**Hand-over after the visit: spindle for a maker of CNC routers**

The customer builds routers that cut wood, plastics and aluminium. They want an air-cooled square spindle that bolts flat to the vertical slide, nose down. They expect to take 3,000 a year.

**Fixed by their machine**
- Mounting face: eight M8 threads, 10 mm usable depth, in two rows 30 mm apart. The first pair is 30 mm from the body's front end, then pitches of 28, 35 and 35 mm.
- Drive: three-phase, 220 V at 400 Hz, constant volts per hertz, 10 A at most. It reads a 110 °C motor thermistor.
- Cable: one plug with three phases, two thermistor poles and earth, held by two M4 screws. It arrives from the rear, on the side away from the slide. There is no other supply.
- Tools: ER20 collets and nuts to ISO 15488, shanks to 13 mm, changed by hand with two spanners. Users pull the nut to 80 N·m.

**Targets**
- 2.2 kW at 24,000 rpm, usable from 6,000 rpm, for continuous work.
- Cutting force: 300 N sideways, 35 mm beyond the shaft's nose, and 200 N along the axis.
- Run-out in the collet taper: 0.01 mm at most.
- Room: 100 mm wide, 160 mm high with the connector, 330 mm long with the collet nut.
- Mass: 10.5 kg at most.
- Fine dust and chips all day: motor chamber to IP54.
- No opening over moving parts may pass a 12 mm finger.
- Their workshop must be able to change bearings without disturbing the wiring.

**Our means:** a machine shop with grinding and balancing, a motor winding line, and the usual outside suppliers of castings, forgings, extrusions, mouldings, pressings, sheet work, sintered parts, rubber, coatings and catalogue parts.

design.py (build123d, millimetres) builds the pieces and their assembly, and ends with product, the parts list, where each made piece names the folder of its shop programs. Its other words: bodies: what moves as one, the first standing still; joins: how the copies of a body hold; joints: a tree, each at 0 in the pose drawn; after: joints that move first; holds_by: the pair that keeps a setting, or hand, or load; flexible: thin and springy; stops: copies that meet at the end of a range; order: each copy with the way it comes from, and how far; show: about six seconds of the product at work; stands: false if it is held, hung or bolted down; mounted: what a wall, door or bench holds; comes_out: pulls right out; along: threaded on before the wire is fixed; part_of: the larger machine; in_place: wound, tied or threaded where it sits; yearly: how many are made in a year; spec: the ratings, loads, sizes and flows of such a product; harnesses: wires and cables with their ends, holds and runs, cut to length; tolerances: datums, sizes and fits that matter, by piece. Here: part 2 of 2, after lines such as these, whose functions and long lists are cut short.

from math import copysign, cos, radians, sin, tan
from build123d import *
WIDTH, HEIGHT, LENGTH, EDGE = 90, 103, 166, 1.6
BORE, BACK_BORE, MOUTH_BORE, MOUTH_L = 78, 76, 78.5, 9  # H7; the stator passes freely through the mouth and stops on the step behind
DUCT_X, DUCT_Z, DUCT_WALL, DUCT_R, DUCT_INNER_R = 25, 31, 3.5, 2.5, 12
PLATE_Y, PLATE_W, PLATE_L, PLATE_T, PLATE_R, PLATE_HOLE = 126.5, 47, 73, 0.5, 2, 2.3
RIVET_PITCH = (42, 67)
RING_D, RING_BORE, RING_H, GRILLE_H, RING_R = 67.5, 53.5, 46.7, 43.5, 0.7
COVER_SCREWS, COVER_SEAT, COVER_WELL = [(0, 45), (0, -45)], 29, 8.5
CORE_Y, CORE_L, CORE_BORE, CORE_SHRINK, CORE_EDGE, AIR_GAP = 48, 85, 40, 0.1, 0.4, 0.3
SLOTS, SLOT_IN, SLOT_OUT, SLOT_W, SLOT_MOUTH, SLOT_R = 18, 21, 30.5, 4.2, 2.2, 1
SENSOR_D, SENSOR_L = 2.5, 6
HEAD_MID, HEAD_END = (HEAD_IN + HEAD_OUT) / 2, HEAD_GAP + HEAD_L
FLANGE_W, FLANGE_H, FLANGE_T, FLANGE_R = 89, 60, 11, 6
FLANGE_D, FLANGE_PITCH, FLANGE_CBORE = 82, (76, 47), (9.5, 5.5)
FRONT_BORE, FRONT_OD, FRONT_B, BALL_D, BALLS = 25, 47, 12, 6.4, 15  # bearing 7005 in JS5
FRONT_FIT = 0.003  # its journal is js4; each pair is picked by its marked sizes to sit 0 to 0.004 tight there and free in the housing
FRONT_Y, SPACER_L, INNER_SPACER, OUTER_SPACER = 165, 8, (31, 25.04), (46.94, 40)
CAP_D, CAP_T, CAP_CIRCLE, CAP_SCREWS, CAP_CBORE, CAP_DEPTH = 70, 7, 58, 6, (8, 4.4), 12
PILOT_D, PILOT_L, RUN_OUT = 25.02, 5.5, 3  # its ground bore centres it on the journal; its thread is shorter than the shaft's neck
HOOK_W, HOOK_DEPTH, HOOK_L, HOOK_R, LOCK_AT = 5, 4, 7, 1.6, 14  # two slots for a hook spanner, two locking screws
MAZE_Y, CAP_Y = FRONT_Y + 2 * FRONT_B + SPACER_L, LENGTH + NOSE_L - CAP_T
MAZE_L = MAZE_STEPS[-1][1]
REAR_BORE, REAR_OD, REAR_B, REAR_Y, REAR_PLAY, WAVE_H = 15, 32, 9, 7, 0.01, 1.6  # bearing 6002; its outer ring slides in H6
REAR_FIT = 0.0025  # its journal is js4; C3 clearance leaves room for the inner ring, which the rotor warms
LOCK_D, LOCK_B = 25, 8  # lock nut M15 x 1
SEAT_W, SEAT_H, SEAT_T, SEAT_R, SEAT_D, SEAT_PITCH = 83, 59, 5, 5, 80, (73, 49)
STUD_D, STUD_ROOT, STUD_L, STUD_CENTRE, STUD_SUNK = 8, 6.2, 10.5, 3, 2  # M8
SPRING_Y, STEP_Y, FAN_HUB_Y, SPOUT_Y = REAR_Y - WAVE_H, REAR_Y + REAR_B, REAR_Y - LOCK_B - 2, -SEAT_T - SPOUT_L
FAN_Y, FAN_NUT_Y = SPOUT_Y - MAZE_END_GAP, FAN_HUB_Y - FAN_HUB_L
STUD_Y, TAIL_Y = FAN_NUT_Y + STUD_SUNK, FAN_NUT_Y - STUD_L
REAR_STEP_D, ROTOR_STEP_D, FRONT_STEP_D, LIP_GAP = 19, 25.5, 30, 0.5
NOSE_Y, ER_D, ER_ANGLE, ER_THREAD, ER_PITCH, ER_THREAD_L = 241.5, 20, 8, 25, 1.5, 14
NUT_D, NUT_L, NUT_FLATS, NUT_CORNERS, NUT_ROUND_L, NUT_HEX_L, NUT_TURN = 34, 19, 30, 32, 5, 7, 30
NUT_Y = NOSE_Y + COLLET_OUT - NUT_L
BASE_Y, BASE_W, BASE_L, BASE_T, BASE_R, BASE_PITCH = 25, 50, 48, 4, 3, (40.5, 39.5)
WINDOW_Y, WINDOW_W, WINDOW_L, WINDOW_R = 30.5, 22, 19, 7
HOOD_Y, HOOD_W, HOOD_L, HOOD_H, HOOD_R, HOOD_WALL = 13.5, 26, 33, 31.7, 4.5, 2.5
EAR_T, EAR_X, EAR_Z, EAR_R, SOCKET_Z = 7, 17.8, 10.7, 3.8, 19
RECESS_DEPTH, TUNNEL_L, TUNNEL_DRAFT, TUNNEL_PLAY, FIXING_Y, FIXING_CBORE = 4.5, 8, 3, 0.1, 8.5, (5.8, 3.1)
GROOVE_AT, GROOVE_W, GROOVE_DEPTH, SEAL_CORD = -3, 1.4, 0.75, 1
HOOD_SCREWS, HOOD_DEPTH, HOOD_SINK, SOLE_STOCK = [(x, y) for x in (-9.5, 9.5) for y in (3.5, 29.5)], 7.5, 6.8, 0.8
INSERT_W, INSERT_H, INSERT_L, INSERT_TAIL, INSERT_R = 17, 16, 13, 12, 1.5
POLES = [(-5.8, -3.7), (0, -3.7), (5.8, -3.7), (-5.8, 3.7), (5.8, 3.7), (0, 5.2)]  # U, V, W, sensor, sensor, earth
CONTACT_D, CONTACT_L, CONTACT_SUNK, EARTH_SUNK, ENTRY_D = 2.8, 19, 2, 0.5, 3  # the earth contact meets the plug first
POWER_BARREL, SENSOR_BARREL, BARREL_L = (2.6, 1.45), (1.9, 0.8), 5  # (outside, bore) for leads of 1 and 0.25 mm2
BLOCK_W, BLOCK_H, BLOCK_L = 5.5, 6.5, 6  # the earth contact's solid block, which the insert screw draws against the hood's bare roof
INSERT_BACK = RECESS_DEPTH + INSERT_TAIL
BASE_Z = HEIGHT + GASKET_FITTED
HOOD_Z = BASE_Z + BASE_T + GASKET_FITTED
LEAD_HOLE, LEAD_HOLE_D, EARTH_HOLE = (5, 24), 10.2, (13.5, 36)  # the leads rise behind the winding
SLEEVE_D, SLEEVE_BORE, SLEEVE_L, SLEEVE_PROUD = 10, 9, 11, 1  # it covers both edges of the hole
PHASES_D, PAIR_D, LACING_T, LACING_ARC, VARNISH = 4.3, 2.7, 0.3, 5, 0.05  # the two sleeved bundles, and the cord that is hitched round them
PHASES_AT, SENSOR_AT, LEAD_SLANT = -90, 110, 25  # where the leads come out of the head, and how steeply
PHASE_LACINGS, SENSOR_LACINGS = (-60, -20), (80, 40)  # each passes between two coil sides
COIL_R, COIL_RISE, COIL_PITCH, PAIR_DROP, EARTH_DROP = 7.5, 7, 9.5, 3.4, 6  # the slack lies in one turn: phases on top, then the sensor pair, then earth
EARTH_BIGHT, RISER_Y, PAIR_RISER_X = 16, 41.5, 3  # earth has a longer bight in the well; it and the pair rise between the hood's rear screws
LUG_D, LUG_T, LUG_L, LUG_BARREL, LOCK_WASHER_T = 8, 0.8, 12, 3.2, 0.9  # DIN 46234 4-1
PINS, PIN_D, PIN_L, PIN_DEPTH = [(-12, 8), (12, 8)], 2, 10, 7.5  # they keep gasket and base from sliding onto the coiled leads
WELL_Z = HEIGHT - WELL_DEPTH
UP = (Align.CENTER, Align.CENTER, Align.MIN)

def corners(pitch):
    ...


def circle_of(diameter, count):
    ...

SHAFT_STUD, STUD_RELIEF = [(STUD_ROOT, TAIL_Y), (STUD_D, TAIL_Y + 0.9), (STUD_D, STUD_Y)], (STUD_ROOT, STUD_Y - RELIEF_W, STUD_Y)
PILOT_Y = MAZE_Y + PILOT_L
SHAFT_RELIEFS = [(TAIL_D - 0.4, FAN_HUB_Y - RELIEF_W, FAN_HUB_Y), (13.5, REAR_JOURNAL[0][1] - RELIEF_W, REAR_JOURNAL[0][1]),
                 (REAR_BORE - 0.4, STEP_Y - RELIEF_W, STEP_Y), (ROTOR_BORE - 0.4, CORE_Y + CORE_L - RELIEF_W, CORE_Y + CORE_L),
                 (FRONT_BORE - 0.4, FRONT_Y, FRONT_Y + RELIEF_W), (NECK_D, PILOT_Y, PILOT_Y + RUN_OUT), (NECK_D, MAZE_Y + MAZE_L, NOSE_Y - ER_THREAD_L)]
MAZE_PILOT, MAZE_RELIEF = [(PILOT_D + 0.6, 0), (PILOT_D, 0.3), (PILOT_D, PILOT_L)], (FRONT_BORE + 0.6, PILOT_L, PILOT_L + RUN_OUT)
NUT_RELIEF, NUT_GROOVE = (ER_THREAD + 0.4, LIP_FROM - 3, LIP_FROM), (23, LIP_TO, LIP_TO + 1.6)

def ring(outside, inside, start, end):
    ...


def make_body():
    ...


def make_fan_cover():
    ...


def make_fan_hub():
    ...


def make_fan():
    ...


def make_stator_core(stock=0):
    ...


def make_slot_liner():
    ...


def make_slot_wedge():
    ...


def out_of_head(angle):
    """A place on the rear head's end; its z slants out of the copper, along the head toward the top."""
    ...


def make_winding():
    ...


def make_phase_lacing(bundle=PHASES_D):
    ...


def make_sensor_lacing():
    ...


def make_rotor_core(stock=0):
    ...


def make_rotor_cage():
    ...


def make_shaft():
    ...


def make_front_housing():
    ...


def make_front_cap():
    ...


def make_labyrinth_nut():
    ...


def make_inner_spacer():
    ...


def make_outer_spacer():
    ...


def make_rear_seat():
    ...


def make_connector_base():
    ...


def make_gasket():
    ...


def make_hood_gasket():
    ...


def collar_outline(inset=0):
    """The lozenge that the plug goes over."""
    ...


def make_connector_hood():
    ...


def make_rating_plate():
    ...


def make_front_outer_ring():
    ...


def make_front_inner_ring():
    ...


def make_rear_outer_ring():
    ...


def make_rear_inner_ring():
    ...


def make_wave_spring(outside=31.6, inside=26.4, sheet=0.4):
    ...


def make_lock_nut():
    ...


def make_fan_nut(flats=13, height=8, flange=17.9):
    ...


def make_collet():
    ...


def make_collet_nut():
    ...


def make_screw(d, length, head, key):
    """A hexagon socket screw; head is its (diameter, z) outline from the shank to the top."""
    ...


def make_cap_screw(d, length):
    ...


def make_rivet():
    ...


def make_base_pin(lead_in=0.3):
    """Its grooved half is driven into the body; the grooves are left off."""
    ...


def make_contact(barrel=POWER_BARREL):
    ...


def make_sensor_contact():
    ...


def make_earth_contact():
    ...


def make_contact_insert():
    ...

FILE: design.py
def make_earth_lug():
    with BuildPart() as lug:  # its barrel points along -x
        Cylinder(LUG_D / 2, LUG_T, align=UP)
        Box(LUG_L, LUG_BARREL - LUG_T, LUG_T, align=(Align.MAX, Align.CENTER, Align.MIN))
        Hole(2.15)
        with BuildSketch(Plane.YZ.offset(-LUG_L)):
            with Locations((0, LUG_BARREL / 2 + 0.05)):
                Circle(LUG_BARREL / 2)
                Circle(LUG_BARREL / 2 - LUG_T, mode=Mode.SUBTRACT)
        extrude(amount=BARREL_L)
    return lug.part


def make_plug_seal():
    path = collar_outline(GROOVE_DEPTH - SEAL_CORD / 2).wire()
    with BuildPart() as seal:  # an O-ring, stretched round the collar
        with BuildSketch(Plane(path @ 0, z_dir=path % 0)):
            Circle(SEAL_CORD / 2)
        sweep(path=path)
    return seal.part


def forward(y, x=0, z=0):
    """A place at a station, with the piece's z toward the nose."""
    return Location((x, y, HEIGHT / 2 + z), (-90, 0, 0))


def rearward(y, x=0, z=0):
    return Location((x, y, HEIGHT / 2 + z), (90, 0, 0))


def socket(depth, x=0, z=0):
    return Location((x, HOOD_Y + depth, HOOD_Z + SOCKET_Z + z), (90, 0, 0))


def copies(name, count):
    return [f"{name}-{k + 1}" for k in range(count)]


def put(names, way, travel):
    return {"put": [names] if isinstance(names, str) else names, "from": way, "travel": travel}


def round_head(angle):
    return forward(CORE_Y) * Rot(0, 0, angle - 90)


def head_leads(copy, angle):
    """The end at which a part's own leads leave the rear head."""
    place = Plane(forward(CORE_Y) * out_of_head(angle))
    return {"on": copy, "by": "lead", "at": list(place.origin), "out": list(place.z_dir), "row": list(place.x_dir)}


def lacings(piece, angles, bundle):
    places = [Plane(round_head(angle) * Pos(HEAD_MID, 0, -HEAD_END - LACING_T - bundle / 2)) for angle in angles]
    return {f"lacing {k}": {"by": f"{piece}-{k}", "at": list(place.origin), "along": list(place.y_dir)} for k, place in enumerate(places, 1)}


def sealant(side, bundle):
    """Neutral-cure silicone beds a bundle against its own side of the lead sleeve."""
    return {"by": "glue", "on": "Lead sleeve-1", "after": "Lead sleeve-1", "along": ABOVE,
            "at": [LEAD_HOLE[0] + side * (SLEEVE_BORE - bundle) / 2, LEAD_HOLE[1], WELL_Z - 2]}


def crimp(contact, pole):
    """A lead's end: the contact's own barrel is its ferrule, crimped on once the lead is threaded through body and hood."""
    depth = INSERT_BACK + BARREL_L if pole == POLES[-1] else RECESS_DEPTH - INSERT_L + CONTACT_SUNK + CONTACT_L
    return {"on": "Contact insert-1", "drawn": contact, "by": "ferrule", "at": list(socket(depth, *pole).position), "out": NOSE,
            "amps": 16, "fitted_in_place": True, "keyed": "the lead's colour and size, and the cavity's number"}


def coil(drop, start, end):
    """Points on the turn of slack, between two angles."""
    return [[COIL_R * cos(radians(a)), WINDOW_Y + COIL_R * sin(radians(a)), WELL_Z + COIL_RISE - drop + COIL_PITCH * a / 360] for a in range(start, end + 1, 45)]


def half_turn(fork, pole):
    """The corners of a lead's half turn from under the insert into its cavity."""
    mouth = socket(INSERT_BACK, *pole).position
    y = fork[1] + (mouth - Vector(fork)).length / 2
    return [[fork[0], y, fork[2]], [mouth.X, y, mouth.Z]]


def dressed(*via, **more):
    return {"via": list(via), "dressed": True, **more}


NOSE, TAIL, ABOVE, BELOW = [0, 1, 0], [0, -1, 0], [0, 0, 1], [0, 0, -1]

if __name__ == "__main__":
    outer_ring, inner_ring = make_front_outer_ring(), make_front_inner_ring()
    liner, wedge, contact, rivet = make_slot_liner(), make_slot_wedge(), make_contact(), make_rivet()
    m4x10, m4x12, m4x16, m4x40, m5x16 = (make_cap_screw(*size) for size in ((4, 10), (4, 12), (4, 16), (4, 40), (5, 16)))
    hood_screw, locking_screw = make_screw(3, 10, [(3, -1.86), (6.72, 0)], 2), make_screw(4, 7.1, [(4, 0)], 2) + ring(1.9, 0, -8, -7)
    back_to_back = [rearward(FRONT_Y + FRONT_B), forward(MAZE_Y - FRONT_B)]
    mouths = [socket(RECESS_DEPTH - INSERT_L + CONTACT_SUNK, x, z) * Rot(180, 0, 0) for x, z in POLES]
    slots = [forward(CORE_Y) * Rot(0, 0, 360 * k / SLOTS) for k in range(SLOTS)]
    assembly = Compound(children=[
        Location((0, 0, HEIGHT / 2)) * make_body(),  # Body-1
        forward(CORE_Y) * make_stator_core(),  # Stator core-1
        *[place * liner for place in slots],  # Slot liner
        *[place * wedge for place in slots],  # Slot wedge
        forward(CORE_Y) * make_winding(),  # Winding-1
        forward(CORE_Y) * out_of_head(SENSOR_AT) * ring(SENSOR_D, 0, -SENSOR_L, 0),  # Thermistor-1
        *[round_head(angle) * make_phase_lacing() for angle in PHASE_LACINGS],  # Phase lacing
        *[round_head(angle) * make_sensor_lacing() for angle in SENSOR_LACINGS],  # Sensor lacing
        Location((0, CORE_Y + CORE_L / 2, (HEIGHT - BORE - CORE_SHRINK) / 2 - 10), (180, 0, 0)) * make_screw(5, 10, [(5, 0)], 2.5),  # Stator screw-1
        forward(0) * make_shaft(),  # Shaft-1
        forward(CORE_Y) * make_rotor_core(),  # Rotor core-1
        forward(CORE_Y) * make_rotor_cage(),  # Rotor cage-1
        forward(LENGTH) * make_front_housing(),  # Front housing-1
        *[forward(LENGTH + FLANGE_T - FLANGE_CBORE[1], x, z) * m5x16 for x, z in corners(FLANGE_PITCH)],  # Flange screw
        *[place * outer_ring for place in back_to_back],  # Front bearing outer ring
        *[place * inner_ring for place in back_to_back],  # Front bearing inner ring
        forward(FRONT_Y + FRONT_B) * make_inner_spacer(),  # Inner spacer-1
        forward(FRONT_Y + FRONT_B) * make_outer_spacer(),  # Outer spacer-1
        forward(CAP_Y) * make_front_cap(),  # Front cap-1
        *[forward(CAP_Y + CAP_T - CAP_CBORE[1], x, z) * m4x10 for x, z in circle_of(CAP_CIRCLE, CAP_SCREWS)],  # Cap screw
        forward(MAZE_Y) * make_labyrinth_nut(),  # Labyrinth nut-1
        *[forward(MAZE_Y + LOCK_AT) * Rot(turn, 0, 0) * Pos(0, 0, FRONT_BORE / 2 + 8) * locking_screw for turn in (90, -90)],  # Locking screw
        forward(NOSE_Y) * make_collet(),  # Collet-1
        forward(NUT_Y) * Rot(0, 0, NUT_TURN) * make_collet_nut(),  # Collet nut-1
        forward(0) * make_rear_seat(),  # Rear seat-1
        *[rearward(-SEAT_T, x, z) * m4x16 for x, z in corners(SEAT_PITCH)],  # Seat screw
        forward(SPRING_Y) * make_wave_spring(),  # Wave spring-1
        forward(REAR_Y) * make_rear_outer_ring(),  # Rear bearing outer ring-1
        forward(REAR_Y) * make_rear_inner_ring(),  # Rear bearing inner ring-1
        rearward(REAR_Y) * make_lock_nut(),  # Lock nut-1
        rearward(FAN_Y) * make_fan(),  # Fan-1
        rearward(FAN_HUB_Y) * make_fan_hub(),  # Fan hub-1
        rearward(FAN_NUT_Y) * make_fan_nut(),  # Fan nut-1
        rearward(0) * make_fan_cover(),  # Fan cover-1
        *[rearward(-COVER_SEAT, x, z) * m4x40 for x, z in COVER_SCREWS],  # Cover screw
        Location((*EARTH_HOLE, WELL_Z)) * make_earth_lug(),  # Earth lug-1
        Location((*EARTH_HOLE, WELL_Z + LUG_T)) * ring(7.6, 4.1, 0, LOCK_WASHER_T),  # Earth washer-1
        Location((*EARTH_HOLE, WELL_Z + LUG_T + LOCK_WASHER_T)) * make_cap_screw(4, 8),  # Earth screw-1
        Location((*LEAD_HOLE, WELL_Z + SLEEVE_PROUD)) * ring(SLEEVE_D, SLEEVE_BORE, -SLEEVE_L, 0),  # Lead sleeve-1
        *[Location((x, y, HEIGHT - PIN_DEPTH)) * make_base_pin() for x, y in PINS],  # Base pin
        Location((0, BASE_Y, HEIGHT)) * make_gasket(),  # Gasket-1
        Location((0, BASE_Y, BASE_Z)) * make_connector_base(),  # Connector base-1
        *[Location((x, BASE_Y + y, BASE_Z + BASE_T)) * m4x12 for x, y in corners(BASE_PITCH)],  # Base screw
        Location((0, HOOD_Y + HOOD_L / 2, BASE_Z + BASE_T)) * make_hood_gasket(),  # Hood gasket-1
        Location((0, HOOD_Y, HOOD_Z)) * make_connector_hood(),  # Connector hood-1
        *[Location((x, HOOD_Y + y, BASE_Z + 0.04), (180, 0, 0)) * hood_screw for x, y in HOOD_SCREWS],  # Hood screw
        socket(RECESS_DEPTH) * make_contact_insert(),  # Contact insert-1
        socket(RECESS_DEPTH) * make_earth_contact(),  # Earth contact-1
        *[place * contact for place in mouths[:3]],  # Contact
        *[place * make_sensor_contact() for place in mouths[3:5]],  # Sensor contact
        Location((0, HOOD_Y + FIXING_Y, HOOD_Z + HOOD_H - FIXING_CBORE[1])) * make_cap_screw(3, 6),  # Insert screw-1
        socket(GROOVE_AT) * make_plug_seal(),  # Plug seal-1
        *[socket(-3, side * EAR_X, side * EAR_Z) * m4x10 for side in (1, -1)],  # Plug screw
        Location((0, PLATE_Y, HEIGHT)) * make_rating_plate(),  # Rating plate-1
        *[Location((x, PLATE_Y + y, HEIGHT + PLATE_T)) * rivet for x, y in corners(RIVET_PITCH)],  # Drive rivet
    ])

ON_FRONT_JOURNAL, ON_REAR_JOURNAL = [FRONT_BORE / 2, 0, FRONT_Y + FRONT_B / 2], [REAR_BORE / 2, 0, REAR_Y + REAR_B / 2]
FRONT_BEARING = {"bought": "angular contact bearing 7005, 25 x 47 x 12, 15 deg, P4, matched pair DB, light preload 38 N",  # unmounted; the fit adds to it
                 "material": "bearing steel 100Cr6", "finish": "ground steel"}
REAR_BEARING = {"bought": "deep groove ball bearing 6002-2RZ, 15 x 32 x 9, P5, C3 clearance, non-contact seals", "material": "bearing steel 100Cr6", "finish": "ground steel"}
INSERT = {"bought": "female connector insert for crimp contacts, 5 poles and earth (Q 5/0 pattern), 16 A 400 V, IEC 61984"}
CONTACTS = [*copies("Contact", 3), *copies("Sensor contact", 2)]
LACING_CORD = {"material": "polyester cord", "finish": "#eee6cf plastic", "grams": 0.1}
LACINGS = [*copies("Phase lacing", 2), *copies("Sensor lacing", 2)]
PHASES, PHASE_AMPS, POWER_WIRE, SENSOR_WIRE = {"U": "brown", "V": "black", "W": "grey"}, 8, "1 mm2 PTFE 600 V", "0.25 mm2 PTFE 600 V"
SOCKET = {net: crimp(name, pole) for net, name, pole in zip([*PHASES, "T1", "T2", "PE"], [*CONTACTS, "Earth contact-1"], POLES)}
SENSOR_END = head_leads("Thermistor-1", SENSOR_AT)
PHASE_FORK, PAIR_FORK = coil(0, 360, 360)[0], [PAIR_RISER_X, RISER_Y - 0.5, HOOD_Z + SOCKET_Z + POLES[0][1]]
LUG_MOUTH = [EARTH_HOLE[0] - LUG_L, EARTH_HOLE[1], WELL_Z + LUG_BARREL / 2]
BIGHT = [[-EARTH_BIGHT, *LUG_MOUTH[1:]], [-EARTH_BIGHT, 2 * WINDOW_Y - LUG_MOUTH[1], LUG_MOUTH[2]]]

product = {
    "name": "Air-cooled square CNC spindle, 2.2 kW, ER20",
    "yearly": 3000,
    "part_of": "CNC router",
    "stands": False,
    "mounted": ["Body-1"],
    "pieces": {
        "Body": {"folder": "body", "material": "aluminium 6063-T6", "finish": "anodised aluminium"},
        "Fan cover": {"folder": "fan_cover", "material": "PA6-GF30", "finish": "#6f6f73 plastic"},
        "Fan": {"folder": "fan", "material": "PA6-GF30", "finish": "black plastic"},
        "Fan hub": {"folder": "fan_hub", "material": "free-cutting steel 11SMnPb30", "finish": "zinc steel"},
        "Stator core": {"folder": "stator_core", "material": "electrical steel M270-35A", "finish": "steel"},
        "Slot liner": {"folder": "slot_liner", "material": "aramid paper", "finish": "#eee6cf plastic"},
        "Slot wedge": {"folder": "slot_wedge", "material": "aramid paper", "finish": "#eee6cf plastic"},
        "Winding": {"folder": "winding", "material": "copper winding", "finish": "copper"},
        "Rotor core": {"folder": "rotor_core", "material": "electrical steel M270-35A", "finish": "steel"},
        "Rotor cage": {"folder": "rotor_cage", "material": "aluminium A380", "finish": "aluminium"},
        "Shaft": {"folder": "shaft", "material": "alloy steel 42CrMo4", "finish": "ground steel", "threads": [
            {"male": True, "d": ER_THREAD, "pitch": ER_PITCH, "from": [0, 0, NOSE_Y - ER_THREAD_L], "to": [0, 0, NOSE_Y]},
            {"male": True, "d": FRONT_BORE, "pitch": ER_PITCH, "from": [0, 0, PILOT_Y + RUN_OUT], "to": [0, 0, MAZE_Y + MAZE_L]},
            {"male": True, "d": REAR_BORE, "pitch": 1, "from": [0, 0, FAN_HUB_Y], "to": [0, 0, SHAFT_RELIEFS[1][1]]},
            {"male": True, "d": STUD_D, "pitch": 1.25, "from": [0, 0, TAIL_Y], "to": [0, 0, STUD_RELIEF[1]]}]},
        "Front housing": {"folder": "front_housing", "material": "steel C45", "finish": "zinc steel"},
        "Front cap": {"folder": "front_cap", "material": "stainless steel 303", "finish": "stainless steel"},
        "Inner spacer": {"folder": "inner_spacer", "material": "bearing steel 100Cr6", "finish": "ground steel"},
        "Outer spacer": {"folder": "outer_spacer", "material": "bearing steel 100Cr6", "finish": "ground steel"},
        "Labyrinth nut": {"folder": "labyrinth_nut", "material": "alloy steel 42CrMo4", "finish": "blackened steel", "threads": [
            {"male": False, "d": FRONT_BORE, "pitch": ER_PITCH, "from": [0, 0, MAZE_RELIEF[2]], "to": [0, 0, MAZE_L]}]},
        "Rear seat": {"folder": "rear_seat", "material": "steel C45", "finish": "blackened steel"},
        "Gasket": {"folder": "gasket", "material": "rubber NBR", "finish": "black rubber"},
        "Hood gasket": {"folder": "hood_gasket", "material": "rubber NBR", "finish": "black rubber"},
        "Connector base": {"folder": "connector_base", "material": "aluminium 5052-H32", "finish": "#1c1c1e paint"},
        "Connector hood": {"folder": "connector_hood", "material": "aluminium A380", "finish": "#23232e paint"},
        "Rating plate": {"folder": "rating_plate", "material": "aluminium 5052-H32", "finish": "anodised aluminium"},
        "Front bearing outer ring": {**FRONT_BEARING, "grams": 35},
        "Front bearing inner ring": {**FRONT_BEARING, "grams": 43},
        "Rear bearing outer ring": {**REAR_BEARING, "grams": 20},
        "Rear bearing inner ring": {**REAR_BEARING, "grams": 10},
        "Wave spring": {"bought": "wave spring washer for bearing 6201, 31.6 x 26.4 x 0.4, 50 N", "material": "spring steel", "finish": "bright steel", "grams": 0.7, "flexible": True},
        "Lock nut": {"bought": "precision lock nut M15 x 1, 25 x 8, radial screws", "material": "alloy steel 42CrMo4", "finish": "blackened steel", "grams": 19,
                     "threads": [{"male": False, "d": REAR_BORE, "pitch": 1, "from": [0, 0, 0], "to": [0, 0, LOCK_B]}]},
        "Collet": {"bought": "ER20 spring collet 8 mm, ISO 15488 B", "material": "spring steel", "finish": "ground steel", "grams": 35},
        "Collet nut": {"bought": "ER20 clamping nut, type A, M25 x 1.5, ISO 15488, ground and balanced for 24,000 rpm",
                       "material": "alloy steel 42CrMo4, hardened", "finish": "blackened steel", "grams": 58,
                       "threads": [{"male": False, "d": ER_THREAD, "pitch": ER_PITCH, "from": [0, 0, 0], "to": [0, 0, NUT_RELIEF[1]]}]},
        "Contact insert": {**INSERT, "material": "PA6-GF30 V0", "finish": "#e2dcc0 plastic", "grams": 7},
        "Earth contact": {**INSERT, "material": "brass", "finish": "gold", "grams": 2.4, "threads": [
            {"male": False, "d": 3, "pitch": 0.5, "from": [0, INSERT_H / 2 + TUNNEL_PLAY, RECESS_DEPTH - FIXING_Y],
             "to": [0, INSERT_H / 2 + TUNNEL_PLAY - BLOCK_H, RECESS_DEPTH - FIXING_Y]}]},
        "Contact": {"bought": "crimp socket contact for the insert, 16 A, annealed barrel for 0.75 to 1 mm2", "material": "brass", "finish": "gold", "grams": 0.5},
        "Sensor contact": {"bought": "crimp socket contact for the insert, annealed barrel for 0.14 to 0.37 mm2", "material": "brass", "finish": "gold", "grams": 0.5},
        "Thermistor": {"bought": "PTC thermistor 110 C for motor windings, DIN 44081", "finish": "black plastic", "grams": 0.1},  # it trips the drive, which also has the fuses
        "Earth lug": {"bought": "ring terminal DIN 46234 4-1, M4, for 0.5 to 1 mm2", "material": "copper, tinned", "finish": "tin", "grams": 0.7},
        "Earth washer": {"bought": "spring lock washer M4, DIN 127 B, 4.1 x 7.6 x 0.9", "material": "spring steel", "finish": "zinc steel", "grams": 0.2},
        "Plug seal": {"bought": "O-ring 29 x 1, NBR 70", "material": "rubber NBR", "finish": "black rubber", "grams": 0.1},
        "Drive rivet": {"bought": "grooved pin 2 x 5, round head, steel, ISO 8746", "material": "mild steel", "finish": "copper", "grams": 0.2},
        "Fan nut": {"bought": "serrated flange nut M8, class 8, zinc plated, DIN 6923", "material": "steel, class 8", "finish": "zinc steel", "grams": 7.9,
                    "threads": [{"male": False, "d": STUD_D, "pitch": 1.25, "from": [0, 0, 0], "to": [0, 0, 8]}]},  # tightened to 10 N m
        "Locking screw": {"bought": "brass-tipped set screw M4 x 8", "material": "steel, 45H", "finish": "blackened steel", "grams": 0.5,
                          "threads": [{"male": True, "d": 4, "pitch": 0.7, "from": [0, 0, 0], "to": [0, 0, -7.1]}]},
        "Lead sleeve": {"bought": "varnished glass-fibre sleeving 9 x 0.5, class F, 11 long", "material": "glass fabric", "finish": "#eee6cf plastic", "grams": 0.3},
        "Phase lacing": {"bought": "flat braided lacing cord 2.5 x 0.3, class F, 120 long", **LACING_CORD},
        "Sensor lacing": {"bought": "flat braided lacing cord 2.5 x 0.3, class F, 110 long", **LACING_CORD},
        "Base pin": {"bought": "grooved pin 2 x 10, half-length taper grooves, steel, ISO 8745", "material": "mild steel", "finish": "zinc steel", "grams": 0.25},
        "Flange screw": {"bought": "ISO4762 M5x16"},
        "Cap screw": {"bought": "ISO4762 M4x10"},
        "Seat screw": {"bought": "ISO4762 M4x16"},
        "Cover screw": {"bought": "ISO4762 M4x40", "finish": "stainless steel"},
        "Base screw": {"bought": "ISO4762 M4x12", "finish": "stainless steel"},
        "Plug screw": {"bought": "ISO4762 M4x10", "finish": "stainless steel"},
        "Earth screw": {"bought": "ISO4762 M4x8"},
        "Hood screw": {"bought": "ISO10642 M3x10"},
        "Stator screw": {"bought": "ISO4026 M5x10"},
        "Insert screw": {"bought": "ISO4762 M3x6"},
    },
    "tolerances": {"Shaft": {"datums": [[FRONT_STEP_D / 2 - 1, 0, FRONT_Y], ON_FRONT_JOURNAL], "features": [
        {"at": ON_FRONT_JOURNAL, "size": [-FRONT_FIT, FRONT_FIT]}, {"at": ON_REAR_JOURNAL, "size": [-REAR_FIT, REAR_FIT]}]}},
    "bodies": {
        "frame": ["Body-1"],
        "rotor": ["Shaft-1", "Rotor core-1", "Rotor cage-1", *copies("Front bearing inner ring", 2), "Inner spacer-1", "Labyrinth nut-1",
                  *copies("Locking screw", 2), "Rear bearing inner ring-1", "Lock nut-1", "Fan-1", "Fan hub-1", "Fan nut-1"],
        "nut": ["Collet nut-1", "Collet-1"],
    },
    "joins": [  # all screws but the plug's, the insert's and the earth's take thread locker, which also seals the stator's
        ["Stator core-1", "Body-1", "press"], ["Rotor core-1", "Shaft-1", "press"],  # both are shrunk on warm
        ["Rotor cage-1", "Rotor core-1", "overmould"], ["Fan-1", "Fan hub-1", "overmould"],
        *[[name, "Stator core-1", "glue"] for name in copies("Slot liner", SLOTS)],  # the varnish bonds the wound stator
        *[[name, "Winding-1", "glue"] for name in [*copies("Slot liner", SLOTS), *copies("Slot wedge", SLOTS), "Thermistor-1"]],
        *[[name, "Winding-1", "tie"] for name in LACINGS],
        *[[name, "Contact insert-1", "snap"] for name in CONTACTS],
        *[[name, "Body-1", "press"] for name in [*copies("Drive rivet", 4), *copies("Base pin", 2)]],
        ["Lead sleeve-1", "Body-1", "glue"],  # sealant beds the sleeve, fills it and anchors the leads
        ["Collet-1", "Collet nut-1", "snap"],  # tilted in behind the lip, where it is free to turn
    ],
    "joints": [
        {"name": "spindle", "type": "hinge", "on": "frame", "moves": "rotor", "at": [0, FRONT_Y, HEIGHT / 2], "axis": NOSE},
        {"name": "collet nut", "type": "screw", "on": "rotor", "moves": "nut", "at": [0, NOSE_Y, HEIGHT / 2], "axis": NOSE,
         "pitch": ER_PITCH, "range": [0, 1800], "comes_out": True, "holds_by": ["Collet-1", "Shaft-1"]},
    ],
    "stops": [{"joint": "collet nut", "at": 0, "between": ["Collet-1", "Shaft-1"]}],
    "harnesses": [  # every lead lets the insert come 45 mm out of its seat, clear of the hood's mouth
        {"name": "Phase leads", "after": "Winding-1",  # brazed to the coil ends; these joints and the star point lie sleeved inside the head
         "ends": {"winding": head_leads("Winding-1", PHASES_AT), **{net: SOCKET[net] for net in PHASES}},
         "holds": {**lacings("Phase lacing", PHASE_LACINGS, PHASES_D), "sealant": sealant(-1, PHASES_D), "fork": {"at": PHASE_FORK, "along": NOSE}},
         "runs": [{"via": ["winding", 15.5, "lacing 1", 20, "lacing 2", 25, "sealant"], "cover": "white sleeve"},  # glass fibre, class F
                  dressed("sealant", 59, *coil(0, 0, 315), "fork"),
                  *[dressed("fork", length, *half_turn(PHASE_FORK, pole), net) for net, pole, length in zip(PHASES, POLES, (33, 25, 20))]],
         "wires": [[net, f"winding.{net}", f"{net}.1", f"{POWER_WIRE} {colour}", PHASE_AMPS] for net, colour in PHASES.items()]},
        {"name": "Sensor leads", "after": "Thermistor-1",  # on the other half of the head, in a glass-fibre sleeve of their own
         "ends": {"thermistor": SENSOR_END, "T1": SOCKET["T1"], "T2": SOCKET["T2"]},
         "holds": {**lacings("Sensor lacing", SENSOR_LACINGS, PAIR_D), "sealant": sealant(1, PAIR_D), "fork": {"at": PAIR_FORK, "along": ABOVE}},
         "runs": [{"via": ["thermistor", 15.5, "lacing 1", 20, "lacing 2", 26, "sealant"], "cover": "white sleeve"},
                  dressed("sealant", 77, *coil(PAIR_DROP, 0, 360), [*PAIR_FORK[:2], HOOD_Z + 5], "fork", cover="twisted"),
                  ["fork", 21, "T1"], ["fork", 18, "T2"]],
         "wires": [[net, f"thermistor.{net}", f"{net}.1", f"{SENSOR_WIRE} brown", 0.002] for net in ("T1", "T2")]},  # two brown leads mean 110 C in DIN 44081
        {"name": "Earth lead", "after": "Earth lug-1",  # the last to come taut when the insert is drawn out
         "ends": {"lug": {"on": "Body-1", "drawn": "Earth lug-1", "by": "ring M4", "at": LUG_MOUTH, "out": [-1, 0, 0]}, "PE": SOCKET["PE"]},
         "runs": [dressed("lug", 91, *BIGHT, *coil(EARTH_DROP, 270, 405), *[[0, RISER_Y, HOOD_Z + z] for z in (3, SOCKET_Z + POLES[-1][1])], "PE")],
         "wires": [["PE", "lug.1", "PE.1", f"{POWER_WIRE} green-yellow"]]},
    ],
    "order": [
        {"put": ["Body-1"]}, put(copies("Base pin", 2), ABOVE, 15),
        {"group": "stator", "steps": [
            {"put": ["Stator core-1"]}, put(copies("Slot liner", SLOTS), NOSE, 95),
            put(copies("Slot wedge", SLOTS), NOSE, 95), {"put": ["Winding-1"], "in_place": "wound"},  # one stroke draws both in, then the heads are formed
            put("Thermistor-1", SENSOR_END["out"], 15), {"put": LACINGS, "in_place": "tied"}]},  # the leads are laced before the varnish
        put("@stator", NOSE, 150), put("Stator screw-1", BELOW, 20), put("Lead sleeve-1", ABOVE, 20),  # bare lead ends go up the hole from the open rear, the sleeve down over them
        {"group": "cast rotor", "steps": [{"put": ["Rotor core-1"]}, put("Rotor cage-1", NOSE, 100)]},  # the cage is cast into the core
        {"group": "shaft unit", "steps": [
            {"put": ["Shaft-1"]}, put("@cast rotor", TAIL, 175),  # here the rotor is ground true to the journals and balanced
            put(["Rear bearing outer ring-1", "Rear bearing inner ring-1"], TAIL, 55), put("Lock nut-1", TAIL, 45), put("Front housing-1", NOSE, 85),
            put(["Front bearing outer ring-1", "Front bearing inner ring-1"], NOSE, 80), put(["Inner spacer-1", "Outer spacer-1"], NOSE, 70),
            put(["Front bearing outer ring-2", "Front bearing inner ring-2"], NOSE, 60), put("Front cap-1", NOSE, 50),
            put(copies("Cap screw", CAP_SCREWS), NOSE, 50), put("Labyrinth nut-1", NOSE, 50),
            put("Locking screw-1", ABOVE, 15), put("Locking screw-2", BELOW, 15)]},
        put("@shaft unit", NOSE, 200), put(copies("Flange screw", 4), NOSE, 90),
        {"group": "seat", "steps": [{"put": ["Rear seat-1"]}, put("Wave spring-1", NOSE, 15)]},  # in its greased bore
        put("@seat", TAIL, 55), put(copies("Seat screw", 4), TAIL, 45),
        {"group": "fan", "steps": [{"put": ["Fan hub-1"]}, put("Fan-1", TAIL, 25)]},  # moulded over its hub
        put("@fan", TAIL, 35), put("Fan nut-1", TAIL, 25),  # the running spindle is trimmed at the labyrinth nut and at the fan's rim
        put("Earth lug-1", ABOVE, 10), put("Earth washer-1", ABOVE, 10), put("Earth screw-1", ABOVE, 15),
        put("Gasket-1", ABOVE, 10),
        {"group": "hood", "steps": [  # the six leads are then threaded up through it and hang out of its mouth
            {"put": ["Connector hood-1"]}, put("Hood gasket-1", BELOW, 10), put("Connector base-1", BELOW, 10), put(copies("Hood screw", 4), BELOW, 15)]},
        {"group": "insert", "steps": [{"put": ["Contact insert-1", "Earth contact-1"]}, put(CONTACTS, NOSE, 30)]},  # crimped first, earth before the others
        {"group": "connector", "steps": [{"put": ["@hood"]}, put("@insert", TAIL, 30), put("Insert screw-1", ABOVE, 10)]},
        put("@connector", ABOVE, 15), put(copies("Base screw", 4), ABOVE, 50),  # one turn anticlockwise coils the slack as it is set down
        put("Plug seal-1", TAIL, 15), put(copies("Plug screw", 2), TAIL, 25),
        put("Fan cover-1", TAIL, 45), put(copies("Cover screw", 2), TAIL, 65),
        put("Rating plate-1", ABOVE, 10), put(copies("Drive rivet", 4), ABOVE, 10),
        {"group": "chuck", "steps": [{"put": ["Collet nut-1"]}, put("Collet-1", TAIL, 25)]},
        put("@chuck", NOSE, 30),
    ],
    "show": [{"move": {"collet nut": 1080}, "seconds": 1.2}, {"move": {"collet nut": 0}, "seconds": 1.2},
             {"move": {"spindle": 2160}, "seconds": 3.6, "steady": True}],
    "spec": {
        "volts": 220, "watts": 2200, "ip": 54, "grams": 9300, "size": [WIDTH, NUT_Y + NUT_L + RING_H, None],
        "mates": [["Shaft-1", "ER20 chuck"], ["Collet nut-1", "ER20 nut"], ["Collet-1", "ER20 collet"], ["Body-1", "M8"],
                  ["Contact insert-1", "plug of 5 poles and earth"]],
        "loads": [{"on": "Shaft-1", "newtons": 300, "way": [1, 0, 0], "at": [0, NOSE_Y + 35, HEIGHT / 2]},  # at the cutter
                  {"on": "Shaft-1", "newtons": 200, "way": TAIL, "at": [0, NOSE_Y, HEIGHT / 2]},
                  {"joint": "spindle", "newton_metres": 0.88}, {"joint": "collet nut", "newton_metres": 80}],
        "flows": [{"of": "air", "bar": 0.01, "in": [0, 1 - GRILLE_H, HEIGHT / 2], "out": [DUCT_X + 9, LENGTH - 2, HEIGHT / 2 + DUCT_Z + 9], "bore": 6}],
    },
}
